**Background**

A marine research group films and measures coral reefs from small boats. Divers limit the time on the bottom, and a boat's anchor or loose cable harms the coral. The group needs a small remotely operated underwater vehicle with thrusters, on a tether below a surface float. The float exists. It carries the radio and the stop switch, and has no room for anything else.

**Goals**

- Survey from the surface down to 20 m, with a wide forward view, heading and depth.
- Move ahead, astern and sideways, and turn on the spot. Push with at least 38 N ahead and to either side; cruise at 0.5 m/s.
- Change depth at 0.5 m/s or more.
- Leave no loose tether in the water near the coral.
- Run for 3 hours at a total draw of 300 W.
- Carry 2 kg of extra instruments in the dry.
- After a stop or a loss of power, stop driving and keep its depth.

**Constraints**

- Two vehicles a year.
- At most 1,100 mm long, 900 mm wide and 750 mm high, with the tether stowed, to fit the boat's rack.
- At most 60 kg in air, for two people to lift.
- A towing point at the bow for a forward pull of 500 N.
- Seawater, IP68 at working depth. Deck and water may differ by 20 K.
- The float takes a 7 mm Category 5 tether with a strength member and a least bend radius of 28 mm. 
- Batteries and electronics must come out for service without taking the frame apart.

**Design reasoning**

**What the reef asks for**

The loads are small, but they act in salt water. At 0.5 m/s, 0.2 m² of frontal area with a drag coefficient of 1.2 gives 0.5 × 1,025 × 0.2 × 0.25 × 1.2 = 31 N. The towing point takes 500 N. Energy is 300 W × 3 h = 900 Wh. With 27 m of tether out, the hull sees 2.7 bar.

**Decisions**

1. **Depth comes from a winch on the vehicle.** A neutral vehicle with a vertical thruster would trail 20 m of slack tether over the coral. A heavy one held up by thrust, 26 N with its payload, would use about 70 × (26 / 38)^1.5 = 40 W, or 120 Wh in 3 h. Instead the vehicle is trimmed 1 to 2 kg heavy in seawater and hangs on a taut tether. The float has no room for the winch.

2. **One dry hull.** Two smaller tubes would need four caps and a wet cable between them. One 8 inch Schedule 80 CPVC pipe, 219.1 mm outside and at most 193.7 mm inside, holds a 114 × 68 mm battery below a deck and the electronics above it. With E = 2,800 MPa, a long tube of this section buckles at about 2 × 2,800 / 0.86 × (12.7 / 206.4)³ = 1.5 MPa, or 15 bar. Each cap seals in a turned 198 mm bore with a 3.5 mm O-ring squeezed 20%.

3. **Two side thrusters and one across the stern.** The side pair gives 76 N ahead and at most 2 × 38 × 0.335 = 25 N m of yaw, less what the propeller that runs backwards loses. A transverse thruster amidships would be 231 mm long from nose to duct, and the frame is 228 mm wide inside. At the stern, its 38 N acts 0.42 m behind the tether and yaws the vehicle with 16 N m, which the side pair can cancel.

4. **Oil-filled, direct-drive pods.** Each motor gives 0.43 N m continuously, which a 135 mm propeller of 100 mm pitch turns into 38 N at 1,100 rpm (an estimate). Peak torque is 0.75 N m. Oil balances the sea's pressure, so the stainless tube is only 3.15 mm thick. A 6900 bearing carries about 1.2 kN at rest, far above the thrust.

5. **The arms give way at a chosen place.** At the frame, thrust bends the 25.4 × 1.5 mm stainless tube with 38 × 202 = 7.7 N m, or 12 MPa. A 4 mm acetal plate between arm and frame is meant to break first in a collision. Its margin over thrust, about 1.7, is still to be tested, and leaves out fatigue: the thickness has to be worked out for thrust that reverses.

6. **A single-stage winch with a brake.** A worm gear would hold without a brake, but could not yield when the float rises. An 18-tooth pinion on a 113-tooth wheel gives 6.28:1.
   - The motor's 0.5 N m becomes 2.9 N m after losses, or 2.9 / 0.092 = 32 N on the top layer.
   - The load is at most 2 kg, plus 0.65 kg when a 2 kg payload replaces the 1.35 kg trim bars: 26 N.
   - A 1 N m spring-applied brake holds 1 × 6.28 / 0.092 = 68 N without current.
   - Braking puts 70 N on a tooth. Pinion and wheel share 8 mm of width, which gives about 13 MPa in the acetal.

7. **The tether is laid, not left to pile up.** Five bought gears turn a reversing screw once in 3.34 spool turns. Its 25.4 mm lead moves the guide 7.6 mm a turn, for a 7 mm tether. Sheave root and bell mouth have the tether's 28 mm bend radius.

8. **A plastic frame that may grow.** HDPE does not corrode and is lighter than water. The sides are 19 mm thick and the ends 25 mm. In 20 K the frame grows about 1.2 mm more than the hull. Set screws fix the hull at the bow; at the stern they only steady it, and the cap has 3 mm behind it.

9. **Foam high, steel low.** Four foam blocks lie above the hull; two 25 mm steel rails of about 2.4 kg each lie below. The battery sits 30 mm ahead of the tether, against the stern thruster's weight. Steel discs on a ballast rod set the final trim.

**Making two a year**

- Side plates are routed; end plates and foam are milled. The plates' square inside corners have 3 mm reliefs, and the bow foam's notch has 10 mm radii.
- Caps, pods, shafts and the spool's drum and walls are turned. Bearing seat and seal bore are cut in one chucking, so that they share an axis.
- Thruster mounts are cut from 6061 aluminium, welded and anodised.
- Ducts are printed in nylon, with pilot holes for thread-forming screws.
- Bought: motors, brake, slip ring, bearings, seals, propellers, level-wind gears, dome, camera, battery, drivers, computer and wet connectors.

**Wires and oil**

- Each motor's leads, and those of the slip ring, run in a 16 mm oil-filled hose to a wet connector on the rear cap. A sixth connector takes the charger.
- Data and the stop loop pass from the tether through the hollow spool shaft and the slip ring.
- A stop opens two relays in series and sets the brake. The computer stays on until it has shut down.

**Assembly and service**

1. Build the thrusters, winch motor, spool, both sides and the rack as units.
2. Join the bow plate, hull, rails, ballast rods and stern plate; fit the rear cap and stern thruster.
3. Add the starboard side, the spool with its slip ring, then the port side; push the guide rod through.
4. Bolt on the arms from inside the frame, then fit the foam.
5. Slide in the rack from the bow. A long pin lines it up before its connector mates. Fit the dome.
6. Clamp the hoses, fill with oil and trim.

For service, the front cap draws out the whole rack.

**Check against the brief**

| Target | Verdict |
|---|---|
| 1,100 × 900 × 750 mm | Met: 988 × 818 × 622 mm, tether home |
| 60 kg | About 51 kg, estimated from displacement, and up to 4 kg more with the heavier trim; to be weighed |
| 20 m depth, IP68 | Tether met with 27 m; sealing to be tested |
| 38 N ahead and sideways | 76 N and 38 N by estimate; to be tested. Astern and to one side the propellers run backwards and push less: enough to move astern, but short of 38 N sideways, so the stern thruster needs a stronger motor or propeller |
| 0.5 m/s cruise | 31 N needed of 76 N, and up to 22 N more for 20 m of tether, before the float's drag; to be tested. How far the tether then tilts and lifts the vehicle has to be worked out |
| 0.5 m/s in depth | Missed: with about 0.25 m² seen from above, drag is about 154 v² N. At 1 kg heavy it sinks at √(9.8 / 154) = 0.25 m/s; fully loaded, the winch's spare 6 N raises it at √(6 / 154) = 0.20 m/s. At 0.5 m/s drag is 39 N: to sink that fast on a taut tether the vehicle must be about 5 kg heavy, or 49 N, and the winch must pull 49 + 39 + 6 = 94 N with the payload. Its motor and gears, and what the float can carry, have to be worked out |
| No loose tether | Met in calm water, where at least 1 kg keeps it taut. Open in a swell: it goes slack when the float drops faster than the vehicle sinks, 0.25 m/s; to be worked out for the heavier vehicle |
| 3 h at 300 W | Not shown: 918 / 300 = 3.06 h with a new battery, without reserve for cold or age. A larger one has to be chosen |
| 2 kg payload | Missed so far: the winch lifts the weight, and below the deck 56 mm of length is free ahead of the battery and 130 mm behind it. Instruments hang in the longer room, on M4 screws through four holes in the deck, 122 × 100 mm apart. But 2 kg there, 185 mm behind the tether, pitches the vehicle with 2 × 9.81 × 0.185 = 3.6 N m, of which the four stern discs, moved to the bow, return only 1.6 N m; and without the trim bars it rolls with 0.9 N m. The trim for this load has to be worked out, together with that of the heavier vehicle |
| Stop and hold | Met in calm water: 68 N against 26 N. Missed in a swell above about 0.25 m, where the winch pays out: it needs a stronger brake, worked out for the heavier vehicle and the group's usual swell, which still slips before gears, tether or float are overloaded |
| 500 N tow | Met at the U-bolt: 250 N on each M6 leg, 12 MPa, and about 100 MPa where its bow bends (an estimate); plate and screws to be pull-tested |
| 20 K | Met at the hull: 1.2 mm of growth in a 3 mm gap. The steel rails, screwed at both ends, grow less than the sides, so the end plates lean slightly; to be tested |
| Rack out for service | Met: its 189.5 mm bulkheads pass even the thickest pipe, 219.1 - 2 × 14.2 = 190.7 mm inside |
| Wide view, heading, depth | 185 degree lens and both sensors fitted; to be tested |
| Turn on the spot | Below 25 N m of yaw by estimate, as one propeller runs backwards; to be tested |
| 28 mm bend radius | Met at sheave and bell mouth, which keep it on the inside of the bend; open at the spool. Behind the clamps the tether must bow out to 88 mm from the axis, within the wall's 99 mm, before it turns into the spool shaft's fitting, whose mouth is 45.5 mm from the axis. The inside of that turn is then (88² - 45.5²) / (2 × 88) - 3.5 = 28.7 mm. From 86 mm it is only 27.5 mm, and the model has nothing that holds the tether out: a guide must be added. On the clamps' 83 mm circle, as the model draws it, only 25.5 mm would be left. A 42 mm fitting would leave about 24 mm even at 88 mm, so this one is 33 mm long; whether its potting, 28 mm deep, holds is to be tested |
| Two a year | Met: no piece needs its own mould |

**Weak spots, of which the first two and the fourth stay open**

- Until the winch is stronger, depth changes slowly. More weight would sink the vehicle faster, but the winch would have to lift it again.
- Until the brake is stronger, the winch gives way in a swell above about 0.25 m and pays out (an estimate).
- Fresh water makes the vehicle 1.2 kg heavier. In a pool it must be trimmed lighter.
- The tether moves up to 49 mm off centre as it winds, which rolls the vehicle with up to 1.3 N m. A winch that pulls 94 N makes that 94 × 0.049 = 4.6 N m. The heel has to be worked out.
- The side propellers are of one hand, so their torques add to 0.86 N m of roll.
- Aluminium mounts touch stainless pods. Anodising and jointing paste slow corrosion but need inspection.
- The end plates reach 6 mm below the rails, so on a flat floor the vehicle leans onto one rail.

The model that follows still has the old trim, winch and brake, and no trim for a payload. All four hold up its release, as do battery, stern thruster, breakaway plates and tether guide.

design.py (build123d, millimetres) builds the pieces and their assembly, and ends with product, the parts list, where each made piece names the folder of its shop programs. Its other words: bodies: what moves as one, the first standing still; joins: how the copies of a body hold; joints: a tree, each at 0 in the pose drawn; couples: gears, screws, belts and cables; cables: drawn only; order: each copy with the way it comes from, and how far; show: about six seconds of the product at work; yearly: how many are made in a year; spec: the ratings, loads, sizes and flows of such a product; drives: what moves each axis; tools: tool points with their payload; balances: it walks, flies, swims or balances. Part 1 of 4:

FILE: design.py
"""Reef Explorer II: a reef-survey vehicle with three ducted thrusters, which hangs from a radio float on its own winch."""

import math
from functools import cache
from typing import NamedTuple

from build123d import *

# x is to port, y aft from the bow plate's face, z up from the keel.

# ---------------------------------------------------------------- frame
FRAME_L, INNER = 642, 114  # INNER: from the middle to a side plate
SIDE_T, END_T = 19, 25
OUTER = INNER + SIDE_T
SIDE_BOTTOM, LEDGE_Z, END_TOP = 188, 215, 312
SIDE_EDGE_R, RELIEF_R = 2, 3
SIDE_TOP = [(FRAME_L, 328, 20), (410, 349, 80), (343, 495, 25), (217, 495, 25), (176, 346, 85), (0, 327, 20)]
FRAME_SCREW_Z = (230, 299)
KEEL_R, FOOT_Z, FOOT_X, FOOT_TOP, WAIST_Z = 127, 8, 113, 30, 115
BAR_D, BARS = 25, [(220, 440), (411, 305), (225, 251)]
BAR_PILOT, LEAD_IN = 2, 0.5  # the bars stand in pockets, and every seat has a chamfer
RAIL_D, RAIL_X, RAIL_Z, RAIL_FLAT = 25, 88, 16, 10
RAIL_L = FRAME_L - 4
ROD_D, ROD_X, ROD_Z, FEELER_REACH = 12.7, 113, 46, 174
ROD_STUD, STUD_SLOT, FEELER_SEAT, FEELER_THREAD = 26, 8, 15, 19  # rod and feeler clamp the bow plate between them
DISC_D, DISC_T, DISCS_FORE, DISCS_AFT, TIE_W = 50, 6, 5, 4, 4
U_SPAN, U_Z, U_REACH = 36, 283, 36
FOAM_BOTTOM, FOAM_SCREW_Y, FOAM_SCREW_Z = 195, (112, 532), 254
FOAM = {"bow": (26, 78, 313), "fore": (104, 78, 313), "aft": (429, 95, 401), "stern": (524, 72, 380)}  # front face, thickness, top
FOAM_NOTCH_W, FOAM_NOTCH_T, FOAM_NOTCH_Z = 60, 15, 265
CLIPS, CLIP_R, CLIP_DROP = [(225, 312), (538, 299)], 11, 22

# ---------------------------------------------------------------- hull
HULL_Z, HULL_D, HULL_BORE = 127, 219.1, 193.7  # 8 inch Schedule 80 pipe to ASTM F441, drawn with its least wall
HULL_Y = 10
HULL_L = FRAME_L - 2 * HULL_Y
SEAL_BORE, SEAL_L = 198, 20
CAP_D, CAP_T = 224, 17
CAP_RECESSES = HULL_Y + 0.5, HULL_Y + 3  # bow and stern; the frame grows 1.2 more than the hull in 20 K
HULL_SCREW_Y, PIT_DEPTH = 17.5, 3  # set screws in the end plates' edges; pits under them locate the rails, and the hull at the bow
CAP_SCREW_R, CAP_ROOM_D, CAP_FLOOR = 104.3, 176, 5
CAP_SCREW_L, CAP_SCREW_SEAT = 30, 5  # they catch their threads before the O-ring meets its lead-in, and draw the cap home
WINDOW_D, DOME_SEAL_D = 136, 163
DOME_D, DOME_WALL, DOME_AF, DOME_FLANGE_D, DOME_FLANGE_T, DOME_RISE, DOME_SCREW_R = 152, 6, 186, 208, 12, 6, 97.5
PORT_R, PORT_ANGLES = 68, (9, 33, 147, 171, 195, 345)  # the wet connectors on the rear cap; the last is for the charger
PORT_THREAD, PORT_PITCH, PORT_STEM = 12.7, 1.27, 30  # 1/2-20 UNF, for micro wet-mate bulkhead connectors; each is aimed in a plain hole, then locked by its nut
PLUG_AXIS, PLUG_REACH = 28, 76
GAUGE_AT, VENT_AT, RELIEF_AT = (30, -50), (-30, -50), (0, -66)
ANODE_STUD = 20  # half in the rear cap and half in its anode
KEY_PIN_D, KEY_PIN_L, KEY_PIN_SEAT, KEY_PIN_AT = 8, 100, 12, (0, 80)  # it clocks the rack 37 before it is home, ahead of O-ring and connector

# ---------------------------------------------------------------- rack
RACK_RODS = [(x, z) for x in (-78, 78) for z in (-25, 25)]
BULKHEAD_D, BULKHEAD_T, BULKHEAD_EDGE, BULKHEAD_Y = 189.5, 6, 1.5, (78, 570)  # they pass the raw bore of a pipe with the thickest wall
RACK_ROD_L, SPACER_D, SPACER_BORE = 580, 8, 6
DECK_W, DECK_T, DECK_LIP, DECK_R, TAB_W, TAB_X = 140, 2, 18, 2, 20, 45
DECK_Y, DECK_L = BULKHEAD_Y[0] + BULKHEAD_T, BULKHEAD_Y[1] - BULKHEAD_Y[0] - BULKHEAD_T
DECK_TOP = HULL_Z + DECK_T
BATTERY, BATTERY_Y, BATTERY_FEET, BATTERY_PAD = (114, 300, 68), 290, (102, 276), 4  # forward of the tether, against the weight of stern thruster and rear cap
LEAD_AT, GROMMET_BORE, GROMMET_HOLE = (22, 258), 20, 25  # passes the battery's XT60 plug, 17.5 across its corners
PAYLOAD_FEET, PAYLOAD_Y = (122, 100), 505  # instruments hang behind the battery, on M4 screws whose heads clear the motor drivers
COMPUTER, COMPUTER_Y = (90.17, 95.89), 172
COMPUTER_HOLES = [(-40.005, -42.865), (40.005, -42.865), (-36.195, 42.865), (37.465, 42.865)]  # PC/104, from the board's middle
COMPASS_AT, COMPASS_HOLES = (-40, 103), 36  # ahead of the battery, and away from the motors' current
BOARD, BOARD_Y, BOARD_HOLES, BOARD_T, BOARD_LIFT = (124, 132), 354, (114, 122), 1.6, 6
DRIVER, DRIVER_X, DRIVER_Y, DRIVER_HOLES = (22, 70, 44), (-45, -15, 15, 45), 478, 50
CAMERA_D, CAMERA_L, CAMERA_HOLES, LENS_L = 84, 30, 44, 70
USB_Z, USB_SHELL, USB_PLUG = 24, (6.8, 3, 6), (12, 8, 28)  # USB mini-B
LEAK_Z = -82
# The trim bars lie to port, against the winch motor. With them the vehicle hangs level from its float, 1 to 2 kg heavy in seawater; a payload takes their place.
TRIM_D, TRIM_AT = 15, [(66, -39), (66, -55)]
RACK_PLUG, RACK_PLUG_Z, RACK_PLUG_HOLES, RACK_FLANGE, RACK_SOCKET_L = (64, 18), 32, 78, (90, 20, 3), (8, 10)  # the socket's length before and behind its bulkhead
RACK_NOSE, RACK_MATE, RACK_FLOAT = (58, 12), 9, 3  # the plug's nose goes this deep into the socket, and this much more or less with the lengths of hull and rack
SOCKETS = {"battery": (38, -56), "stop": (-43, -58), "control": (-22, -58), "5 V": (6, -58), "brake": (-55, 4), "charge": (56, -6),
           **{f"driver {k + 1}": (x, 56) for k, x in enumerate(DRIVER_X)}}  # on the power board

# ---------------------------------------------------------------- thruster: z runs aft along its axis from the arm, the mount lies toward -x
THRUSTER_X, ARM_Y, ARM_Z, STERN_Z = 335, 166, 264, 285
POD_D, POD_BORE, POD_FROM, POD_TO = 50.8, 44.5, -91, 27
NOSE_Z, TAIL_Z, SPIGOT_L = -120, 55, 16
POD_MOUTH_D, POD_MOUTH_L = 45.6, 7.5  # the O-rings pass the screw holes unsqueezed, and meet a 17 degree cone behind them
POD_SCREW_Z, POD_SCREW_ANGLES, SADDLE_ANGLES = (-86, 22), (-90, -30, 30, 90), (150, 210)
BARB_Z, BARB_L, BARB_D, HOSE_D, HOSE_START = -69, 17, 10.6, 16, 6  # hose 3/8 x 5/8 inch
STUD = 6  # the thread of a fitting in metal
HOSE_TIE_Z, HOSE_TIE_D = BARB_L - 8, HOSE_D - 1
SHAFT_D, ROTOR_SEAT, ROTOR_COLLAR, SHAFT_END, SHAFT_THREAD_L = 10, 12, 14, 97, 9
SEAL_D, SEAL_W, SEAL_LEAD, SEAL_LEAD_ANGLE = 16, 4, 0.4, 30  # the lip seal of each motor's shaft, and its lead-in
SEAL_RELIEF_D, SEAL_RING, SEAL_GROOVE_W = 17, (14.5, 17.8, 1), 1.1  # a spiral ring (bore, outside, thickness) in a DIN 472 groove holds the seal in against the sea
STATOR_Z, STATOR_L, END_WINDING = -58, 64, 7  # a depth tool holds the stator while its adhesive sets
PROP_D, PROP_PITCH, PROP_Z, HUB_D, HUB_FROM, HUB_TO, PROP_SCREW_Z = 135, 100, 73, 20, 57, 88, 81
PROP_ANGLES = (-40, 74, 20)
BLADE = [(8, 5, 4), (17, 15, 3.6), (27, 35, 3.2), (39, 56, 2.8), (52, 58, 2.4), (62, 39, 2), (PROP_D / 2, 10, 1.6)]  # radius, width seen along the shaft, thickness
DUCT_D, DUCT_THROAT, DUCT_FROM, DUCT_TO, DUCT_LIP = 148, 138, 35, 111, 2.5
DUCT_SCREW_Z, DUCT_SCREW_Y = (49, 75, 101), 19
MOUNT_T, MOUNT_W, STRUT_T, SADDLE_T, SADDLE_SPAN = 6, 50, 8, 3, 88
PAD_T, STERN_SPACER_T = 4, 14  # the spacer gives the stern thruster's hose room to turn
PAD_X = DUCT_D / 2 + PAD_T
MOUNT_X = PAD_X + MOUNT_T
ARM_D, ARM_WALL, FLANGE_W, FLANGE_T, FLANGE_HOLES = 25.4, 1.5, 50, 5, 38
BREAK_T, BREAK_R = 4, 32
ARM_L = THRUSTER_X - MOUNT_X - OUTER - BREAK_T
STERN_Y = FRAME_L + STERN_SPACER_T + MOUNT_X

# ---------------------------------------------------------------- winch: z of each round piece is x of the vehicle
MODULE, BACKLASH, GEAR_W = 25.4 / 16, 0.2, 9.5  # 16 DP
MESH_PLAY = 0.3  # on each centre distance, for holes in routed plates and gears that swell
K5, H6 = 0.003, 0.005  # on the radius of a ball bearing's journal, and of a seat in which it slides
JOURNAL_D, JOURNAL_L = 12, 10  # of spool and reversing screw, in plastic bushes
JOURNAL_R = JOURNAL_D / 2 - 0.075
PINION_TEETH, WHEEL_TEETH = 18, 113
SPOOL = (296, 346)
WALL_D, WALL_T, WALL_X, WALL_RECESS = 198, 9.5, 53.5, 2
WALL_OUT, DRUM_X = WALL_X + WALL_T, WALL_X + WALL_RECESS
DRUM_D, DRUM_BORE, DRUM_RIM, DRUM_SCREW_R = 114, 102, 88, 50.5
HUB_FLANGE_D, HUB_SCREW_R, SPOOL_SHAFT_D, SPOOL_BORE = 62, 23, 25, 15
WHEEL_BORE, WHEEL_SCREW_R = 130, 75
TETHER_D, TETHER_L, WRAPS, WOUND_D = 7, 30000, 14, 189  # five layers
SLOT_ANGLES, CLAMP_R, CLAMP_ANGLES, CLAMP_SPAN, CLAMP_L, CLAMP_H = (166, 130), 83, (85, -70), 18, 20, 10  # the tether's way along the port wall
PENETRATOR_ANGLE, PENETRATOR_X, PENETRATOR_L, SLEEVE = 200, 72, 33, (9, 25)  # short enough for the tether's bend radius; the sleeve's start and length
RING_CASE_D, RING_SPIGOT_D, RING_SCREW_R, RING_PORT_X, RING_TURN = 104, 78, 45.5, -93, 53
RING_CASE_X, RING_SEAL_X, RING_BEARING_X, RING_FLOOR_X, LID_X, LID_D, LID_T = -68, -69.5, -75, -85, -110, 68, 8
BEARING_RING, BEARING_GROOVE_W = (28.9, 33.7, 1.2), 1.3  # the spool's bearing lies between two spiral rings, of which the inboard one also holds the seal
LID_MOUTH_D, LID_CONE_ANGLE, LID_CONE_BLEND = 69.2, 18, 2  # the lid's O-ring passes the spiral ring's groove unsqueezed, and meets a lead-in to ISO 3601-2 behind it
SLIP_RING_D, SLIP_RING_L, SLIP_RING_HOLES, SLIP_RING_FLAT, RING_BOSS_R, RING_STUD = 54, 13, 45, 9, 28, 16
SPOT_FACE = (18, 1)  # for the O-ring of each of the housing's fittings
MOTOR_ANGLE, MOTOR_D, MOTOR_BORE, MOTOR_L, MOTOR_FLANGE_D = -55, 82, 70, 32, 100
MOTOR_SCREW_R, MOTOR_CAP_SCREW_R, MOTOR_CAP_T, MOTOR_PORT_Z, PINION_Z, PINION_W = 45.5, 38, 5.5, 21.5, 39.5, 10
MOTOR_BOSS_D, MOTOR_BOSS_H = 26, 3  # inside the motor's cap, round its bearing
BRAKE_D, BRAKE_L, BRAKE_Z, BRAKE_SCREW_R, BRAKE_SEAT, BRAKE_BORE, BRAKE_FLAT = 60, 16, -7, 26, 3, 8, 3  # on the motor shaft's outer end, in the motor's oil

# ---------------------------------------------------------------- level wind
FIRST_TEETH, COMPOUND_TEETH, IDLER_TEETH, LAST_TEETH = 21, (39, 20), 40, 36  # inside the gear case
COMPOUND_ANGLE = 56
SCREW = (299, 477)
SCREW_D, LEAD, LEADS, GROOVE_W, GROOVE_ROOT = 25.4, 25.4, 4, 4, 18.4
RETURN_ANGLE = 60  # the helices join in a curve, this far round on each side of its crest
SCREW_FROM, NECK_D = -70, 16
TRAVERSE = LEAD * LEADS
CASE_X, CASE_WALL_T, CASE_R = 82, 10, 35
CASE_BOLT_SEAT = 1  # spot-faced, so that the bolts engage two diameters
CASE_BOLTS = [(265, 460), (336, 458), (345, 422), (280, 372)]
CASE_DOWELS, CASE_DOWEL_D, CASE_DOWEL_L = [(273, 380), (332, 440)], 5, 40  # they line up the gear shafts' bushes
PLANE_1, PLANE_2 = 93, 103.5
GEAR_HUB_D, GEAR_SHAFT_D, GEAR_KNURL_D = 16, 6, 7
GEAR_BUSH_D, GEAR_BUSH_L, SCREW_BUSH_D, BUSH_LEDGE = 11, 7.5, 21, 1  # each bush is pressed against a ledge
GUIDE_Y, GUIDE_D, GUIDE_FROM, GUIDE_TO, GRIP_THREAD = 240, 10, -168, 157, 15
BLOCK_X, BLOCK_W, BLOCK_H, BLOCK_FRONT, BLOCK_BACK, BLOCK_ARM = -4, 45, 39, -77, 16.5, 64
BLOCK_SCREW_AT, NIPPLE_AT, ARM_HOLE_AT, GUIDE_BUSH_D, GUIDE_BUSH_L = (-71.5, 15), -33, (27, 15), 14, 13
FOLLOWER_D, BLADE_L, BLADE_T, BLADE_ANGLE = 18, 16.6, 2.6, 21
SHEAVE_AT, SHEAVE_D, SHEAVE_W, SHEAVE_ROOT = 53, 72, 15, 56
AXLE_D, AXLE_L, AXLE_THREAD, AXLE_SEAT = 8, 30, 11, 3  # ISO 7379 shoulder screw
BELL_THROAT, BELL_R = 9, 4 * TETHER_D  # the tether leaves the block through a bell mouth of its least bend radius
END_Z, END_L, END_BODY, END_EYE = 555, 112, (25, 73), (-9, 90)  # the tether's termination, and the eye by which it hangs from the float

COARSE = {2.5: 0.45, 3: 0.5, 4: 0.7, 5: 0.8, 6: 1, 8: 1.25, 10: 1.5}
DOWN, UP = (0, 0, -1), (0, 0, 1)
BASE = (Align.CENTER, Align.CENTER, Align.MIN)


# ================================================================ geometry
def polar(radius, angle, about=(0, 0)):
    return about[0] + radius * math.cos(math.radians(angle)), about[1] + radius * math.sin(math.radians(angle))


def ring_of(radius, count, start=0, about=(0, 0)):
    return [polar(radius, start + 360 * k / count, about) for k in range(count)]


def corners_of(width, height, about=(0, 0)):
    return [(about[0] + u * width / 2, about[1] + v * height / 2) for u, v in ((1, 1), (-1, 1), (-1, -1), (1, -1))]


def bearing_to(a, b):
    return math.degrees(math.atan2(b[1] - a[1], b[0] - a[0]))


def centres(*teeth):
    return MODULE * sum(teeth) / 2


def meshed(at, teeth, turned, mate_at, mate_teeth):
    """How far the mate is turned so that its gaps meet this gear's teeth."""
    line = bearing_to(at, mate_at)
    return (line + 180 + 180 / mate_teeth + (line - turned) * teeth / mate_teeth) % (360 / mate_teeth)


MOTOR = polar(centres(PINION_TEETH, WHEEL_TEETH) + MESH_PLAY, MOTOR_ANGLE, SPOOL)
COMPOUND = polar(centres(FIRST_TEETH, COMPOUND_TEETH[0]) + MESH_PLAY, COMPOUND_ANGLE, SPOOL)
_a, _b, _c = centres(COMPOUND_TEETH[1], IDLER_TEETH) + MESH_PLAY, centres(IDLER_TEETH, LAST_TEETH) + MESH_PLAY, math.dist(COMPOUND, SCREW)
IDLER = polar(_a, bearing_to(COMPOUND, SCREW) + math.degrees(math.acos((_a**2 + _c**2 - _b**2) / (2 * _a * _c))), COMPOUND)


class Bulge(NamedTuple):
    """Between two corners of an outline: an arc of this radius, which bulges to the right."""
    radius: float


def outline(corners, plane=Plane.XY):
    """A face through corners (x, y). A third number rounds that corner, or chamfers it if negative."""
    points = [c for c in corners if not isinstance(c, Bulge)]
    bulges = {sum(not isinstance(c, Bulge) for c in corners[:k]) - 1: b.radius for k, b in enumerate(corners) if isinstance(b, Bulge)}
    edges, ends = [], []
    for k, corner in enumerate(points):
        p, size = Vector(*corner[:2]), corner[2] if len(corner) > 2 else 0
        u, v = ((Vector(*points[n % len(points)][:2]) - p).normalized() for n in (k - 1, k + 1))
        half = math.radians(u.get_angle(v)) / 2
        back = size / math.tan(half) if size > 0 else -size
        ends.append((p + u * back, p + v * back))
        if size > 0:
            edges.append(Edge.make_three_point_arc(ends[k][0], p + (u + v).normalized() * (size / math.sin(half) - size), ends[k][1]))
        elif size < 0:
            edges.append(Edge.make_line(*ends[k]))
    for k in range(len(points)):
        a, b = ends[k][1], ends[(k + 1) % len(points)][0]
        if k in bulges:
            rise = math.copysign(abs(bulges[k]) - math.sqrt(max(bulges[k] ** 2 - (b - a).length ** 2 / 4, 0)), bulges[k])
            edges.append(Edge.make_three_point_arc(a, (a + b) / 2 + (b - a).normalized().cross(Vector(UP)) * rise, b))
        elif (b - a).length > 1e-6:
            edges.append(Edge.make_line(a, b))
    face = Face(Wire(edges))
    return plane * (face if face.normal_at().Z > 0 else -face)


def section(profile):
    """The half section (radius, z) of a round piece."""
    return outline(profile, Plane.XZ)


def belt(circles):
    """The face inside a band drawn taut round circles ((x, y), radius)."""
    runs = []
    for a, ra in circles:
        for b, rb in circles:
            if math.dist(a, b) > abs(ra - rb):
                out = bearing_to(a, b) - math.degrees(math.acos((ra - rb) / math.dist(a, b)))
                reach = [Vector(*c).dot(Vector(*polar(1, out))) + r for c, r in [(a, ra), *circles]]
                if max(reach) < reach[0] + 1e-6:
                    runs.append((out % 360, polar(ra, out, a), polar(rb, out, b), rb))
    return outline([c for _, start, end, radius in sorted(runs) for c in (start, end, Bulge(radius))])


def spur(teeth):
    """The face of a 20 degree involute gear, with a tooth on +x."""
    pitch, pressure = MODULE * teeth / 2, math.radians(20)
    base, tip, root = pitch * math.cos(pressure), pitch + MODULE, pitch - 1.25 * MODULE
    involute = lambda a: math.tan(a) - a
    half = lambda r: math.degrees((math.pi * MODULE - BACKLASH) / (4 * pitch) + involute(pressure) - involute(math.acos(min(base / r, 1))))
    low, edges = max(base, root), []
    for k in range(teeth):
        mid = 360 * k / teeth
        for side in (-1, 1):
            edges.append(Edge.make_three_point_arc(*(polar(r, mid + side * half(r)) for r in (low, (low + tip) / 2, tip))))
            if low > root:
                edges.append(Edge.make_line(*(polar(r, mid + side * half(low)) for r in (root, low))))
        edges.append(Edge.make_line(*(polar(tip, mid + side * half(tip)) for side in (-1, 1))))
        edges.append(Edge.make_line(polar(root, mid + half(low)), polar(root, mid + 360 / teeth - half(low))))
    face = Face(Wire(edges))
    return face if face.normal_at().Z > 0 else -face


class Bore(NamedTuple):
    """A hole that enters at a point. depth: of its full diameter, or of its thread; sink: the diameter of a countersink or chamfer; seat: a counterbore (diameter, depth)."""
    at: tuple
    d: float
    depth: float
    along: tuple = DOWN
    blind: bool = False
    pitch: float = 0
    sink: float = 0
    seat: tuple = ()
    floor: bool = False  # it ends in a flat floor

    @property
    def mouth(self):
        return self.seat[0] if self.seat else self.d

    def led_in(self, size=LEAD_IN):
        return self._replace(sink=self.mouth + 2 * size)

    @property
    def drill(self):
        return round((self.d - self.pitch) * 20) / 20

    @property
    def drilled(self):
        return self.depth + 2 * self.pitch * self.blind


def tapped(at, d, depth, along=DOWN, blind=True, pitch=None):
    return Bore(at, d, depth, along, blind, pitch or COARSE[d])


def radial(radius, angle, z):
    """The point on a round piece's side, and the way in from there."""
    return {"at": (*polar(radius, angle), z), "along": (*polar(-1, angle), 0)}


def pit(radius, angle, z):
    """A drilled pit in a round piece's side, for the tip of an M6 set screw."""
    return Bore(d=7, depth=PIT_DEPTH, blind=True, **radial(radius, angle, z))


def bush_seat(at, d, length, thickness, along):
    return Bore(at, d - 2 * BUSH_LEDGE, thickness, along, seat=(d, length)).led_in()


def holes(bores):
    """The solids that these holes take away."""
    cutters = []
    for b in bores:
        mouth = [(b.sink / 2, 0), (b.mouth / 2, (b.sink - b.mouth) / 2)] if b.sink else [(b.mouth / 2, 0)]
        mouth += [(b.mouth / 2, b.seat[1]), (b.d / 2, b.seat[1])] if b.seat else []
        core = [(b.drill / 2, b.depth), (b.drill / 2, b.drilled)] if b.pitch and b.blind else []
        wall = [(0, -1), (mouth[0][0], -1), *mouth, (b.d / 2, b.depth), *core, (0, b.drilled + 0.3 * b.drill * b.blind)]
        cutters.append(Solid.revolve(section(wall), 360, Axis.Z).moved(Plane(b.at, z_dir=b.along).location))
    return cutters


def sleeve(bore, outside, length, start=0, edge=0):
    """The profile of a plain ring, its outer edges chamfered."""
    return [(bore / 2, start), (outside / 2, start, -edge), (outside / 2, start + length, -edge), (bore / 2, start + length)]


def groove(radius, root, start, width):
    """The corners of a square groove, in the order of travel."""
    return [(radius, start), (root, start), (root, start + width), (radius, start + width)]


# ================================================================ frame
SIDE_OUTLINE = [(0, LEDGE_Z), (END_T, LEDGE_Z), (END_T, SIDE_BOTTOM), (FRAME_L - END_T, SIDE_BOTTOM), (FRAME_L - END_T, LEDGE_Z), (FRAME_L, LEDGE_Z), *SIDE_TOP]
SIDE_RELIEFS = [polar(RELIEF_R, -135, (END_T, LEDGE_Z)), polar(RELIEF_R, -45, (FRAME_L - END_T, LEDGE_Z))]  # they clear the cutter's radius from the corners
FRAME_SCREWS = [(y, z) for y in (END_T / 2, FRAME_L - END_T / 2) for z in FRAME_SCREW_Z]
BREAK_SCREWS, ARM_BOLTS = ring_of(BREAK_R, 4), corners_of(FLANGE_HOLES, FLANGE_HOLES)
CLIP_SCREWS = [(y, z - CLIP_DROP) for y, z in CLIPS]
MOTOR_SCREWS, RING_SCREWS = ring_of(MOTOR_SCREW_R, 4, 45), ring_of(RING_SCREW_R, 4, 45)


def about_(centre, points):
    return [(centre[0] + u, centre[1] + v) for u, v in points]


def side_seats(port):
    """What is milled into a side plate's inner face; x and y of the plate are y and z of the vehicle."""
    z, way = (0, UP) if port else (SIDE_T, DOWN)
    bush = lambda spot, d, length: bush_seat((*spot, z), d, length, SIDE_T, way)
    both = [bush(SCREW, SCREW_BUSH_D, JOURNAL_L), *[Bore((*p, z), 8.5, SIDE_T, way, seat=(BAR_D + 0.2, BAR_PILOT)).led_in() for p in BARS]]
    if port:
        dowels = [Bore((*p, z), CASE_DOWEL_D + 0.02, CASE_X + CASE_DOWEL_L - INNER + 0.5, way, floor=True).led_in() for p in CASE_DOWELS]
        return [*both, bush(SPOOL, SCREW_BUSH_D, JOURNAL_L), *[bush(p, GEAR_BUSH_D, GEAR_BUSH_L) for p in (COMPOUND, IDLER)], *dowels]
    return both + [Bore((*p, z), RING_SPIGOT_D + 0.2, SIDE_T, way).led_in() for p in (SPOOL, MOTOR)]


def side_holes(port):
    """The holes from its outer face."""
    z, way = (SIDE_T, DOWN) if port else (0, UP)
    plain = lambda spots, d: [Bore((*p, z), d, SIDE_T, way) for p in spots]
    threaded = lambda spots, d, pitch=None: [tapped((*p, z), d, SIDE_T, way, False, pitch) for p in spots]
    both = [
        *plain(FRAME_SCREWS, 8.5), *threaded(about_((ARM_Y, ARM_Z), BREAK_SCREWS) + [(y, FOAM_SCREW_Z) for y in FOAM_SCREW_Y], 5), *threaded(CLIP_SCREWS, 4),
        *threaded([(GUIDE_Y, SCREW[1])], 16, 1.5),
        *plain(about_((ARM_Y, ARM_Z), ARM_BOLTS), 10),  # the arm's bolts go in from inside, and their heads bear on the breakaway plate alone
    ]
    if port:
        return both + plain(CASE_BOLTS, 5.5) + [Bore((*p, z), 10, CASE_BOLT_SEAT, way, floor=True) for p in CASE_BOLTS]
    return both + plain(ring_of(RING_SCREW_R, 4, RING_TURN + 45, SPOOL), 5.5) + plain(about_(MOTOR, MOTOR_SCREWS), 4.5)


@cache
def side_sketch(port):
    with BuildSketch() as sketch:
        add(outline(SIDE_OUTLINE))
        if port:  # the gear case's crown
            with Locations(SCREW):
                Circle(CASE_R)
            fillet([v for v in sketch.vertices() if abs(math.dist((v.X, v.Y), SCREW) - CASE_R) < 1e-3 and v.Y > SCREW[1] + 5], 6)
    return sketch.face()


def side_plate(port):
    with BuildPart() as plate:
        extrude(side_sketch(port), SIDE_T)
        fillet([e for e in plate.edges().filter_by(Plane.XY) if e.center().Y > LEDGE_Z + 1], SIDE_EDGE_R)
        with Locations(*SIDE_RELIEFS):
            Cylinder(RELIEF_R + 0.05, SIDE_T, align=BASE, mode=Mode.SUBTRACT)
        add(holes(side_seats(port) + side_holes(port)), mode=Mode.SUBTRACT)
    return plate.part


def make_port_plate():
    return side_plate(True)


def make_starboard_plate():
    return side_plate(False)


END_HALF = [(FOOT_X, FOOT_Z, 3), (FOOT_X, FOOT_TOP, 30), (OUTER, WAIST_Z, 200), (OUTER, LEDGE_Z), (INNER, LEDGE_Z), (INNER, END_TOP)]
END_RELIEFS = [(s * (INNER + polar(RELIEF_R, 45)[0]), LEDGE_Z + polar(RELIEF_R, 45)[1]) for s in (-1, 1)]  # likewise


@cache
def end_sketch():
    with BuildSketch() as sketch:
        add(outline(END_HALF + [(-c[0], *c[1:]) for c in END_HALF[::-1]]))
        with Locations((0, HULL_Z)):
            Circle(KEEL_R)
        fillet([v for v in sketch.vertices() if abs(v.X) < RAIL_X and v.Y < FOOT_TOP], 40)
    return sketch.face()


def end_holes(bow):
    """An end plate's holes from its outer face."""
    rod = {"d": 8.5, "seat": (ROD_D + 0.1, FEELER_SEAT)} if bow else {"d": ROD_D + 0.1}
    seats = [Bore((s * x, z, END_T), depth=END_T, **size) for s in (-1, 1) for x, z, size in ((RAIL_X, RAIL_Z, {"d": RAIL_D + 0.1}), (ROD_X, ROD_Z, rod))]
    bolts = [Bore((s * U_SPAN / 2, U_Z, END_T), 6.6, END_T) for s in (-1, 1)] if bow else [Bore((*p, END_T), 5.5, END_T)
        for p in about_((0, STERN_Z), ARM_BOLTS)]
    return [Bore((0, HULL_Z, END_T), HULL_D + 0.4, END_T, seat=(CAP_D + 0.6, CAP_RECESSES[not bow])), *seats, *bolts]


def end_lead_ins(bow):
    """The chamfers on its inner face, where hull, rails and rods enter."""
    return [Bore((*b.at[:2], 0), b.d, 2, UP, floor=True).led_in(1) for b in end_holes(bow) if b.d > ROD_D]


END_EDGE_HOLES = [
    *[tapped((s * INNER, z, END_T / 2), 8, 24, (-s, 0, 0)) for s in (-1, 1) for z in FRAME_SCREW_Z],
    *[tapped((s * FOOT_X, RAIL_Z, END_T / 2), 6, FOOT_X - RAIL_X - 11, (-s, 0, 0), False) for s in (-1, 1)],
    *[tapped((s * OUTER, HULL_Z, END_T - HULL_SCREW_Y), 6, OUTER - HULL_D / 2, (-s, 0, 0), False) for s in (-1, 1)],
]


def end_plate(bow):
    with BuildPart() as plate:
        extrude(end_sketch(), END_T)
        with Locations(*END_RELIEFS):
            Cylinder(RELIEF_R + 0.05, END_T, align=BASE, mode=Mode.SUBTRACT)
        add(holes(end_holes(bow)), mode=Mode.SUBTRACT)
        add(holes(end_lead_ins(bow)), mode=Mode.SUBTRACT)
        add(holes(END_EDGE_HOLES), mode=Mode.SUBTRACT)
        if bow:  # the studs' holes are open to the edge
            with Locations(*[(s * (ROD_X + STUD_SLOT / 2), ROD_Z) for s in (-1, 1)]):
                Box(STUD_SLOT, STUD_SLOT, END_T, align=BASE, mode=Mode.SUBTRACT)
    return plate.part


def make_bow_plate():
    return end_plate(True)


def make_stern_plate():
    return end_plate(False)


BAR_END = INNER + BAR_PILOT
BAR_PROFILE = sleeve(0, BAR_D, 2 * BAR_END, -BAR_END, 0.5)
BAR_HOLES = [tapped((0, 0, s * BAR_END), 8, 21, (0, 0, -s)) for s in (1, -1)]


def make_cross_bar():
    with BuildPart() as bar:
        revolve(section(BAR_PROFILE), Axis.Z)
        add(holes(BAR_HOLES), mode=Mode.SUBTRACT)
    return bar.part


RAIL_PROFILE = sleeve(0, RAIL_D, RAIL_L, edge=1)
RAIL_PITS = [pit(RAIL_D / 2, 180, (RAIL_L + s * (FRAME_L - END_T)) / 2) for s in (-1, 1)]


def make_rail():
    with BuildPart() as rail:
        revolve(section(RAIL_PROFILE), Axis.Z)
        with Locations((0, -RAIL_FLAT, 0)):  # the sole that it lands on; laid on the bench, it turns the pits to their screws
            Box(RAIL_D, RAIL_D, RAIL_L, align=(Align.CENTER, Align.MAX, Align.MIN), mode=Mode.SUBTRACT)
        add(holes(RAIL_PITS), mode=Mode.SUBTRACT)
    return rail.part


ROD_L = FRAME_L - END_T
ROD_PROFILE = [(0, -ROD_STUD), (4, -ROD_STUD, -0.8), *groove(4, 3.1, -2.5, 2.5)[:3], (ROD_D / 2, 0, -0.3), (ROD_D / 2, ROD_L, -0.5), (0, ROD_L)]


def make_ballast_rod():
    with BuildPart() as rod:
        revolve(section(ROD_PROFILE), Axis.Z)
    return rod.part


FEELER_L = FEELER_REACH + FEELER_SEAT
FEELER_PROFILE = [(0, -FEELER_L), (ROD_D / 2, -FEELER_L, -1), (ROD_D / 2, 0, -0.3), (0, 0)]
FEELER_HOLES = [tapped((0, 0, 0), 8, FEELER_THREAD)]


def make_feeler():
    with BuildPart() as feeler:
        revolve(section(FEELER_PROFILE), Axis.Z)
        add(holes(FEELER_HOLES), mode=Mode.SUBTRACT)
    return feeler.part


def make_trim_disc():
    with BuildPart() as disc:
        Cylinder(DISC_D / 2, DISC_T, align=BASE)
        Hole((ROD_D + 0.5) / 2)
    return disc.part


def foam_sketch(block):
    half, top, edge = INNER - 0.3, FOAM[block][2], 6 if FOAM[block][2] > END_TOP + 1 else 1
    with BuildSketch() as sketch:
        add(outline([(-half, FOAM_BOTTOM), (half, FOAM_BOTTOM), (half, top, edge), (-half, top, edge)]))
        with Locations((0, HULL_Z)):  # it rides on the hull
            Circle(HULL_D / 2, mode=Mode.SUBTRACT)
    return sketch.face()


def foam_holes(block):
    start, thick, _ = FOAM[block]
    return [Bore((s * (INNER - 0.3), FOAM_SCREW_Z, start + thick - y), 5.5, 28, (-s, 0, 0), True) for y in FOAM_SCREW_Y if start < y < start + thick
            for s in (-1, 1)]


def foam_block(block):
    with BuildPart() as foam:
        extrude(foam_sketch(block), FOAM[block][1])
        if foam_holes(block):
            add(holes(foam_holes(block)), mode=Mode.SUBTRACT)
    return foam.part


FOAM_NOTCH = [(-FOAM_NOTCH_W / 2, FOAM_NOTCH_Z, 10), (FOAM_NOTCH_W / 2, FOAM_NOTCH_Z, 10), (FOAM_NOTCH_W / 2, END_TOP + 30), (-FOAM_NOTCH_W / 2, END_TOP + 30)]


def make_bow_foam():
    with BuildPart() as foam:
        add(foam_block("bow"))
        extrude(outline(FOAM_NOTCH, Plane.XY.offset(FOAM["bow"][1])), -FOAM_NOTCH_T, mode=Mode.SUBTRACT)  # for the U-bolt's nuts
    return foam.part


def make_fore_foam():
    return foam_block("fore")


def make_aft_foam():
    return foam_block("aft")


def make_stern_foam():
    return foam_block("stern")


def make_u_bolt():
    with BuildPart() as bolt:
        with BuildLine():
            FilletPolyline((-U_SPAN / 2, 0, -END_T - 11), (-U_SPAN / 2, 0, U_REACH), (U_SPAN / 2, 0, U_REACH), (U_SPAN / 2, 0, -END_T - 11),
                           radius=U_SPAN / 2 - 0.5)
        with BuildSketch(Plane((-U_SPAN / 2, 0, -END_T - 11))):
            Circle(3)
        sweep()
        with BuildSketch():
            SlotCenterToCenter(U_SPAN, 19)
        extrude(amount=2)
        with BuildSketch(Plane.XY.offset(2)), GridLocations(U_SPAN, 0, 2, 1):
            RegularPolygon(5, 6, major_radius=False)
        extrude(amount=5)
    return bolt.part


def make_cable_tie(loop):
    with BuildPart() as tie:
        with BuildSketch():
            Circle(loop / 2 + 1.4)
            with Locations((0, loop / 2 + 2.5)):
                Rectangle(6, 5)
            Circle(loop / 2, mode=Mode.SUBTRACT)
        extrude(amount=TIE_W)
    return tie.part


def make_hose_clip():
    """A P-clip: its back lies on z = 0, the hose runs along x."""
    with BuildPart() as clip:
        with BuildSketch(Plane.YZ):
            with Locations((0, CLIP_R)):
                Circle(CLIP_R)
            Rectangle(CLIP_DROP + 6, 3, align=(Align.MAX, Align.MIN))
            with Locations((0, CLIP_R)):
                Circle(CLIP_R - 2, mode=Mode.SUBTRACT)
        extrude(amount=5, both=True)
        with Locations((0, -CLIP_DROP)):
            Hole(2.25)
    return clip.part


# ================================================================ hull
CONE = (SEAL_BORE - HULL_BORE) / 2  # the 45 degree seat behind each sealing bore
HULL_END = [(HULL_BORE / 2, SEAL_L + CONE), (SEAL_BORE / 2, SEAL_L), (SEAL_BORE / 2, 3), (SEAL_BORE / 2 + 1, 0), (HULL_D / 2, 0, -1)]
HULL_PROFILE = HULL_END + [(c[0], HULL_L - c[1], *c[2:]) for c in HULL_END[::-1]]
CAP_SCREWS, DOME_SCREWS = ring_of(CAP_SCREW_R, 3, 90), ring_of(DOME_SCREW_R, 6)
HULL_HOLES = [tapped((*p, z), 4, CAP_SCREW_L + CAP_SCREW_SEAT - CAP_T + 3, way) for z, way in ((0, UP), (HULL_L, DOWN)) for p in CAP_SCREWS]
HULL_PITS = [pit(HULL_D / 2, a, HULL_SCREW_Y - HULL_Y) for a in (0, 180)]  # on the wet side of the O-ring


def make_hull_tube():
    with BuildPart() as tube:
        revolve(section(HULL_PROFILE), Axis.Z)
        add(holes(HULL_HOLES + HULL_PITS), mode=Mode.SUBTRACT)
    return tube.part


CAP_RING_Z, PLUG_R = -12, SEAL_BORE / 2 - 0.1
CAP_RIM = [(CAP_ROOM_D / 2, -CAP_FLOOR, 1), (CAP_ROOM_D / 2, -SEAL_L - CONE, -0.5), (HULL_BORE / 2, -SEAL_L - CONE), (PLUG_R, -SEAL_L - 0.1),
           *groove(PLUG_R, SEAL_BORE / 2 - 2.8, CAP_RING_Z - 2.4, 4.8), (PLUG_R, 0), (CAP_D / 2, 0, -0.5), (CAP_D / 2, CAP_T, -1)]
FRONT_CAP_PROFILE = [(WINDOW_D / 2, -CAP_FLOOR, -1), *CAP_RIM, (WINDOW_D / 2, CAP_T, -1)]
REAR_CAP_PROFILE = [(0, -CAP_FLOOR), *CAP_RIM, (0, CAP_T)]
JACKING_THREADS = [tapped((*p, CAP_T), 4, CAP_T, blind=False) for p in ring_of(CAP_SCREW_R, 3, 30)]  # the cap's own screws push it off the tube's end
CAP_HOLES = [Bore((*p, CAP_T), 4.5, CAP_T + 1, seat=(8, CAP_SCREW_SEAT)) for p in CAP_SCREWS] + JACKING_THREADS
DOME_GROOVE = (4, 2.3)  # width and depth, for a 3 mm cord
FRONT_CAP_HOLES = CAP_HOLES + [tapped((*p, CAP_T), 5, 11) for p in DOME_SCREWS]
RACK_HOLES = [tapped((*p, -CAP_FLOOR), 5, 12, UP) for p in RACK_RODS]
PORTS = [polar(PORT_R, 180 - a) for a in PORT_ANGLES]  # x of the rear cap points to starboard
RACK_PLUG_SCREWS = [(s * RACK_PLUG_HOLES / 2, RACK_PLUG_Z) for s in (-1, 1)]
KEY_PIN_HOLE = Bore((*KEY_PIN_AT, -CAP_FLOOR), KEY_PIN_D - 0.02, KEY_PIN_SEAT - 0.4, UP, True).led_in()  # the pin stops on the drill's cone
REAR_CAP_INNER_HOLES = [*[tapped((*p, -CAP_FLOOR), 4, 9, UP) for p in RACK_PLUG_SCREWS], KEY_PIN_HOLE]
REAR_CAP_HOLES = [*CAP_HOLES, *[Bore((*p, CAP_T), PORT_THREAD + 0.1, CAP_T + CAP_FLOOR) for p in PORTS], tapped((0, 0, CAP_T), 6, ANODE_STUD / 2 + 2),
                  *[tapped((*p, CAP_T), 10, CAP_T + CAP_FLOOR, blind=False) for p in (GAUGE_AT, VENT_AT, RELIEF_AT)]]


def make_front_cap():
    with BuildPart() as cap:
        revolve(section(FRONT_CAP_PROFILE), Axis.Z)
        revolve(section(sleeve(DOME_SEAL_D - DOME_GROOVE[0], DOME_SEAL_D + DOME_GROOVE[0], DOME_GROOVE[1], CAP_T - DOME_GROOVE[1])), Axis.Z, mode=Mode.SUBTRACT)
        add(holes(FRONT_CAP_HOLES + RACK_HOLES), mode=Mode.SUBTRACT)
    return cap.part


def make_rear_cap():
    with BuildPart() as cap:
        revolve(section(REAR_CAP_PROFILE), Axis.Z)
        add(holes(REAR_CAP_HOLES + REAR_CAP_INNER_HOLES), mode=Mode.SUBTRACT)
    return cap.part


def make_dome():
    outer, inner = DOME_D / 2, DOME_D / 2 - DOME_WALL
    with BuildPart() as dome:
        with BuildSketch():
            RegularPolygon(DOME_AF / 2, 6, major_radius=False)
            Circle(DOME_FLANGE_D / 2, mode=Mode.INTERSECT)
            Circle(inner + 1, mode=Mode.SUBTRACT)
        extrude(amount=DOME_FLANGE_T)
        revolve(section([(inner, 0), (outer, 0), (outer, DOME_RISE), Bulge(outer), (0, DOME_RISE + outer), (0, DOME_RISE + inner), Bulge(-inner),
                         (inner, DOME_RISE)]), Axis.Z)
        add(holes([Bore((*p, DOME_FLANGE_T), 5.5, DOME_FLANGE_T) for p in DOME_SCREWS]), mode=Mode.SUBTRACT)
    return dome.part


def make_bulkhead_connector():
    with BuildPart() as connector:
        revolve(section([(0, -PORT_STEM), (PORT_THREAD / 2, -PORT_STEM, -0.7), (PORT_THREAD / 2, 6), (7.75, 6), (7.75, 20, -1), (0, 20)]), Axis.Z)
        extrude(hexagon(19), 7)
    return connector.part


def make_connector_nut():
    with BuildPart() as nut:
        extrude(hexagon(19), 6)
        Hole(PORT_THREAD / 2)
    return nut.part


def plug_profile(length):
    return [(7.5, 8), (11, 8, -0.5), (11, length, 4), (0, length), (0, 20), (7.5, 20)]


def make_wet_plug():
    """A right-angle, pressure-balanced plug; its hose barb points along x."""
    elbow = PLUG_REACH - BARB_L
    with BuildPart() as plug:
        revolve(section(plug_profile(PLUG_AXIS + 9)), Axis.Z)
        stem = [(0, 6), (7.5, 6), (7.5, elbow + HOSE_START, -0.5), *barbs(PLUG_REACH), (0, PLUG_REACH)]
        revolve(outline([(c[1], PLUG_AXIS + c[0], *c[2:]) for c in stem], Plane.XZ), Axis((0, 0, PLUG_AXIS), (1, 0, 0)))
    return plug.part


def make_dummy_plug():
    return turned(plug_profile(PLUG_AXIS))


def make_depth_sensor():
    with BuildPart() as sensor:
        revolve(section([(0, -CAP_T - CAP_FLOOR - 8), (5, -CAP_T - CAP_FLOOR - 8, -0.7), (5, 0), (9, 0), (9, 11, -1), (2, 11), (2, 8), (0, 8)]), Axis.Z)
    return sensor.part


def make_vent_plug():
    with BuildPart() as plug:
        revolve(section([(0, -16), (5, -16, -0.7), (5, 1), (0, 1)]), Axis.Z)
        with BuildSketch():
            RegularPolygon(8, 6, major_radius=False)
        extrude(amount=7)
    return plug.part


def make_relief_valve():
    with BuildPart() as valve:  # the poppet closes the end of the bore
        revolve(section([(3, -16), (5, -16, -0.7), (5, 1), (7.5, 1), (7.5, 18, -1), (0, 18), (0, 4), (3, 4)]), Axis.Z)
        extrude(hexagon(16), 7)
        Cylinder(3, 4, align=BASE, mode=Mode.SUBTRACT)
        add(holes([Bore(d=4, depth=5, **radial(7.5, a, 12)) for a in range(0, 360, 90)]), mode=Mode.SUBTRACT)
    return valve.part


# ================================================================ rack
CAMERA_SCREWS = corners_of(CAMERA_HOLES, CAMERA_HOLES)
SOCKET_WINDOW = [(*p, 5) for p in corners_of(RACK_PLUG[0] + 1, RACK_PLUG[1] + 1, (0, RACK_PLUG_Z))]
LOW_WINDOW = [(-56, -8, 5), (-56, -52, 5), (-44, -68, 5), (44, -68, 5), (56, -52, 5), (56, -8, 5)]
PROBE_LEAD_AT, CAP_FLOOR_Y = (-52, 53), FRAME_L - HULL_Y - CAP_FLOOR
RACK_PLUG_L = CAP_FLOOR_Y - BULKHEAD_Y[1] - BULKHEAD_T - RACK_SOCKET_L[1] - RACK_FLOAT
KEY_PIN_GUIDE = Bore((*KEY_PIN_AT, BULKHEAD_T), KEY_PIN_D + 0.4, BULKHEAD_T).led_in(3.5)


def bulkhead_sketch(front):
    with BuildSketch() as sketch:
        Circle(BULKHEAD_D / 2)
        with Locations(*RACK_RODS, *[(-x, z) for x, z in TRIM_AT]):  # x of a bulkhead points to starboard
            Circle(2.75, mode=Mode.SUBTRACT)
        with Locations((-TAB_X, DECK_T / 2), (TAB_X, DECK_T / 2)):
            SlotOverall(TAB_W + DECK_T + 0.4, DECK_T + 0.4, mode=Mode.SUBTRACT)
        if front:
            with Locations(*CAMERA_SCREWS):
                Circle(1.7, mode=Mode.SUBTRACT)
            with Locations((0, USB_Z)):
                Circle(9, mode=Mode.SUBTRACT)
        else:
            add([outline(SOCKET_WINDOW), outline(LOW_WINDOW)], mode=Mode.SUBTRACT)
            with Locations(*RACK_PLUG_SCREWS):
                Circle(2.25, mode=Mode.SUBTRACT)
            with Locations(PROBE_LEAD_AT):
                Circle(6, mode=Mode.SUBTRACT)
            with Locations((0, LEAK_Z)):
                Circle(1.7, mode=Mode.SUBTRACT)
    return sketch.face()


def bulkhead(front):
    with BuildPart() as plate:
        extrude(bulkhead_sketch(front), BULKHEAD_T)
        chamfer([e for e in plate.edges().filter_by(GeomType.CIRCLE) if e.radius > BULKHEAD_D / 2 - 1], BULKHEAD_EDGE)
        if not front:
            add(holes([KEY_PIN_GUIDE]), mode=Mode.SUBTRACT)
    return plate.part


def make_front_bulkhead():
    return bulkhead(True)


def make_rear_bulkhead():
    return bulkhead(False)


BATTERY_SCREWS = corners_of(*BATTERY_FEET, (0, BATTERY_Y))
COMPUTER_SCREWS = about_((0, COMPUTER_Y), COMPUTER_HOLES)
COMPASS_SCREWS = [(COMPASS_AT[0] + s * COMPASS_HOLES / 2, COMPASS_AT[1]) for s in (-1, 1)]
DRIVER_SCREWS = [(x, DRIVER_Y + s * DRIVER_HOLES / 2) for x in DRIVER_X for s in (-1, 1)]
BOARD_SCREWS = corners_of(*BOARD_HOLES, (0, BOARD_Y))
PAYLOAD_SCREWS = corners_of(*PAYLOAD_FEET, (0, PAYLOAD_Y))

DECK_HOLES = {5.5: BATTERY_SCREWS, 3.4: COMPUTER_SCREWS + COMPASS_SCREWS + DRIVER_SCREWS, 4.2: BOARD_SCREWS, 4.5: PAYLOAD_SCREWS,
              GROMMET_HOLE: [LEAD_AT]}


def make_deck():
    """A channel with tabs for the bulkheads; y is the vehicle's."""
    half, inner = DECK_W / 2, DECK_W / 2 - DECK_T
    with BuildPart() as deck:
        right = [(inner, 0, DECK_R), (inner, DECK_T - DECK_LIP), (half, DECK_T - DECK_LIP), (half, DECK_T, DECK_R + DECK_T)]
        extrude(outline(right + [(-c[0], *c[1:]) for c in right[::-1]], Plane.XZ.offset(-DECK_Y)), DECK_L, dir=(0, 1, 0))
        with Locations((-TAB_X, DECK_Y + DECK_L / 2), (TAB_X, DECK_Y + DECK_L / 2)):
            Box(TAB_W, DECK_L + 2 * (BULKHEAD_T - 1), DECK_T, align=BASE)
        for d, spots in DECK_HOLES.items():
            with Locations(*spots):
                Hole(d / 2)
    return deck.part


SHORT_SPACER_L = BULKHEAD_Y[0] - HULL_Y - CAP_FLOOR


def make_short_spacer():
    return make_ring(SPACER_BORE, SPACER_D, SHORT_SPACER_L)


def make_long_spacer():
    return make_ring(SPACER_BORE, SPACER_D, DECK_L)


TRIM_PROFILE = sleeve(0, TRIM_D, DECK_L, edge=0.5)
TRIM_HOLES = [tapped((0, 0, DECK_L), 5, 13), tapped((0, 0, 0), 5, 13, UP)]


def make_trim_bar():
    with BuildPart() as bar:
        revolve(section(TRIM_PROFILE), Axis.Z)
        add(holes(TRIM_HOLES), mode=Mode.SUBTRACT)
    return bar.part


def rack_connector(before, behind):
    """One half of the connector that mates as the rack slides home; its flange stands on z = 0."""
    with BuildPart() as half:
        with BuildSketch(Plane.XY.offset(-before)):
            RectangleRounded(*RACK_PLUG, 5)
        extrude(amount=before + behind)
        with BuildSketch():
            RectangleRounded(*RACK_FLANGE[:2], 3)
            with GridLocations(RACK_PLUG_HOLES, 0, 2, 1):
                Circle(2.25, mode=Mode.SUBTRACT)
        extrude(amount=RACK_FLANGE[2])
    return half.part


def make_rack_socket():
    with BuildPart() as socket:
        add(rack_connector(BULKHEAD_T + RACK_SOCKET_L[0], RACK_SOCKET_L[1]))
        with BuildSketch(Plane.XY.offset(RACK_SOCKET_L[1])):
            RectangleRounded(RACK_NOSE[0] + 0.4, RACK_NOSE[1] + 0.4, 3.2)
        extrude(amount=-RACK_MATE - RACK_FLOAT, mode=Mode.SUBTRACT)
    return socket.part


def make_rack_plug():
    with BuildPart() as plug:
        add(rack_connector(0, RACK_PLUG_L))
        with BuildSketch(Plane.XY.offset(RACK_PLUG_L)):
            RectangleRounded(*RACK_NOSE, 3)
        extrude(amount=RACK_FLOAT + RACK_MATE)
        chamfer(plug.edges().group_by(Axis.Z)[-1], 2)
    return plug.part


def make_power_board():
    with BuildPart() as board:
        Box(*BOARD, BOARD_T, align=BASE)
        with Locations(*corners_of(*BOARD_HOLES)):
            Hole(1.6)
    return board.part


def make_battery():
    with BuildPart() as battery:
        with Locations((0, 0, -BATTERY_PAD)):
            Box(*BATTERY, align=(Align.CENTER, Align.CENTER, Align.MAX))
        fillet(battery.edges().filter_by(Axis.Y), 6)
        with Locations(*corners_of(*BATTERY_FEET)):
            Cylinder(6, BATTERY_PAD + 2, align=(Align.CENTER, Align.CENTER, Align.MAX))
            Hole(2.5, 12)
    return battery.part


def make_computer():
    with BuildPart() as stack:
        with Locations(*COMPUTER_HOLES):
            Cylinder(3, 42, align=BASE)
        for z in (6, 22, 38):
            with Locations((0, 0, z)):
                Box(*COMPUTER, 1.6, align=BASE)
            with Locations((-12, 0, z + 1.6), (16, 12, z + 1.6)):
                Box(20, 20, 5, align=BASE)
        with Locations((0, 42, 7), (0, -42, 7)):
            Box(60, 10, 32, align=BASE)
        with Locations(*COMPUTER_HOLES):
            Hole(1.5, 8)
    return stack.part


def make_compass():
    with BuildPart() as compass:
        Box(COMPASS_HOLES + 10, 30, 16, align=BASE)
        fillet(compass.edges().filter_by(Axis.Z), 3)
        with GridLocations(COMPASS_HOLES, 0, 2, 1):
            Hole(1.5, 8)
    return compass.part


def make_motor_driver():
    with BuildPart() as driver:
        Box(*DRIVER, align=BASE)
        with Locations((DRIVER[0] / 2, 0, DRIVER[2] / 2 + 3)), GridLocations(0, 8, 1, 8):
            Box(10, 4, DRIVER[2] - 6, mode=Mode.SUBTRACT)
        with GridLocations(0, DRIVER_HOLES, 1, 2):
            Hole(1.5, 8)
    return driver.part


def make_camera():
    with BuildPart() as camera:  # C mount
        revolve(section([(0, 0), (CAMERA_D / 2, 0, -1), (CAMERA_D / 2, CAMERA_L, 12), (12.7, CAMERA_L), (12.7, CAMERA_L - 6), (0, CAMERA_L - 6)]), Axis.Z)
        with Locations(*CAMERA_SCREWS):
            Hole(1.5, 8)
        with Locations((0, USB_Z)):
            Box(*USB_SHELL, align=BASE, mode=Mode.SUBTRACT)
    return camera.part


def make_camera_plug():
    with BuildPart() as plug:
        Box(*USB_PLUG, align=(Align.CENTER, Align.CENTER, Align.MAX))
        fillet(plug.edges().filter_by(Axis.Z), 2)
        width, height, depth = USB_SHELL
        Box(width, height + 0.02, depth, align=BASE)  # the socket's spring tabs grip it
    return plug.part


def make_lens():
    with BuildPart() as lens:
        revolve(section([(0, -4), (12.7, -4), (12.7, 0), (17, 0), (17, LENS_L - 34), (28, LENS_L - 26), (28, LENS_L - 8, -1), (24, LENS_L - 8), Bulge(40),
                         (0, LENS_L)]), Axis.Z)
    return lens.part


def make_grommet():
    bore, rim = GROMMET_BORE / 2, GROMMET_HOLE / 2 + 2.5
    return turned([(bore, -2), (rim, -2, 0.8), *groove(rim, GROMMET_HOLE / 2, 0, DECK_T), (rim, DECK_T + 2, 0.8), (bore, DECK_T + 2)])


def make_leak_probe():
    with BuildPart() as probe:
        Box(24, 12, 8, align=BASE)
        Hole(1.5, 7)
    return probe.part


# ================================================================ thruster
POD_R, SPIGOT_R, STEP_R = POD_D / 2, POD_BORE / 2 - 0.05, POD_MOUTH_D / 2 - 0.05


def pod_profile(bore):
    cone = (POD_MOUTH_D - bore) / 2 / math.tan(math.radians(17))
    end = [(bore / 2, POD_MOUTH_L + cone, 0), (POD_MOUTH_D / 2, POD_MOUTH_L, 0), (POD_MOUTH_D / 2, 0, -0.5), (POD_R, 0, -0.3)]
    return [(r, POD_FROM + z, edge) for r, z, edge in end] + [(r, POD_TO - z, edge) for r, z, edge in end[::-1]]


def spigot_step(shoulder, inward):
    """The part of a cap's spigot that lies under its screws."""
    return [(STEP_R, shoulder), (STEP_R, shoulder + inward * (POD_MOUTH_L - 0.2)), (SPIGOT_R, shoulder + inward * (POD_MOUTH_L + 0.8))]


POD_HOLES = [Bore(d=3.4, depth=4, sink=6.8 if a in POD_SCREW_ANGLES else 0, **radial(POD_R, a, z)) for z in POD_SCREW_Z
             for a in POD_SCREW_ANGLES + SADDLE_ANGLES] + [Bore(d=8, depth=4.5, **radial(POD_R, 180, BARB_Z))]
SHOULDERS = POD_FROM + SPIGOT_L, POD_TO - SPIGOT_L  # the bearings' inner faces
POD_RING_Z, POD_GROOVE = (SHOULDERS[0] - 4, SHOULDERS[1] + 4), (POD_BORE / 2 - 1.6, 2.7)


def make_pod_tube():
    with BuildPart() as tube:
        revolve(section(pod_profile(POD_BORE)), Axis.Z)
        add(holes(POD_HOLES), mode=Mode.SUBTRACT)
    return tube.part


def barbs(length):
    """Two barbs for 3/8 inch hose, ending at that length."""
    crest, root = BARB_D / 2, 4.5
    return [c for z in (length - 11, length - 5) for c in ((root, z), (crest, z), (crest, z + 0.5), (root, z + 5))][:-1] + [(root - 0.2, length)]


BARB_BORE, BARB_EDGE = 6, 0.4  # the leads pass both edges
BARB_PROFILE = [(BARB_BORE / 2, -3, -BARB_EDGE), (3.95, -3, -0.3), (3.95, 0), (4.5, 0), *barbs(BARB_L), (BARB_BORE / 2, BARB_L, -BARB_EDGE)]


def make_pod_barb():
    with BuildPart() as barb:
        revolve(section(BARB_PROFILE), Axis.Z)
    return barb.part


# Each motor's bearings are pressed on its shaft by their inner rings, and then slide into their seats; a wave washer holds them against the far shoulder.
WASHER_ROOM, POD_SEAT_R = 1.6, 11 + H6
NOSE_FLOOR = SHOULDERS[0] - 6 - WASHER_ROOM
NOSE_PROFILE = [(0, NOSE_Z), (8, NOSE_Z), Bulge(32), (POD_R, POD_FROM - 0.8), (POD_R, POD_FROM, -0.3), *spigot_step(POD_FROM, 1),
                *groove(SPIGOT_R, POD_GROOVE[0], POD_RING_Z[0] - POD_GROOVE[1] / 2, POD_GROOVE[1]), (SPIGOT_R, SHOULDERS[0], -0.6),
                (POD_SEAT_R, SHOULDERS[0], -0.4), (POD_SEAT_R, NOSE_FLOOR), (8, NOSE_FLOOR), (8, NOSE_Z + 10), (0, NOSE_Z + 10)]
FILL_HOLE = tapped((0, 0, NOSE_Z), 8, 10, UP, False, 1)  # M8x1 taper, for the fill coupling
OIL_WAY = Bore((17, 0, SHOULDERS[0]), 3, 31, (-math.sin(math.radians(20)), 0, -math.cos(math.radians(20))))  # past the bearing
NOSE_HOLES, TAIL_HOLES = ([tapped(d=3, depth=7.5, **radial(STEP_R, a, z)) for a in POD_SCREW_ANGLES + SADDLE_ANGLES] for z in POD_SCREW_Z)


def make_nose_cap():
    with BuildPart() as cap:
        revolve(section(NOSE_PROFILE), Axis.Z)
        add(holes([FILL_HOLE, OIL_WAY, *NOSE_HOLES]), mode=Mode.SUBTRACT)
    return cap.part
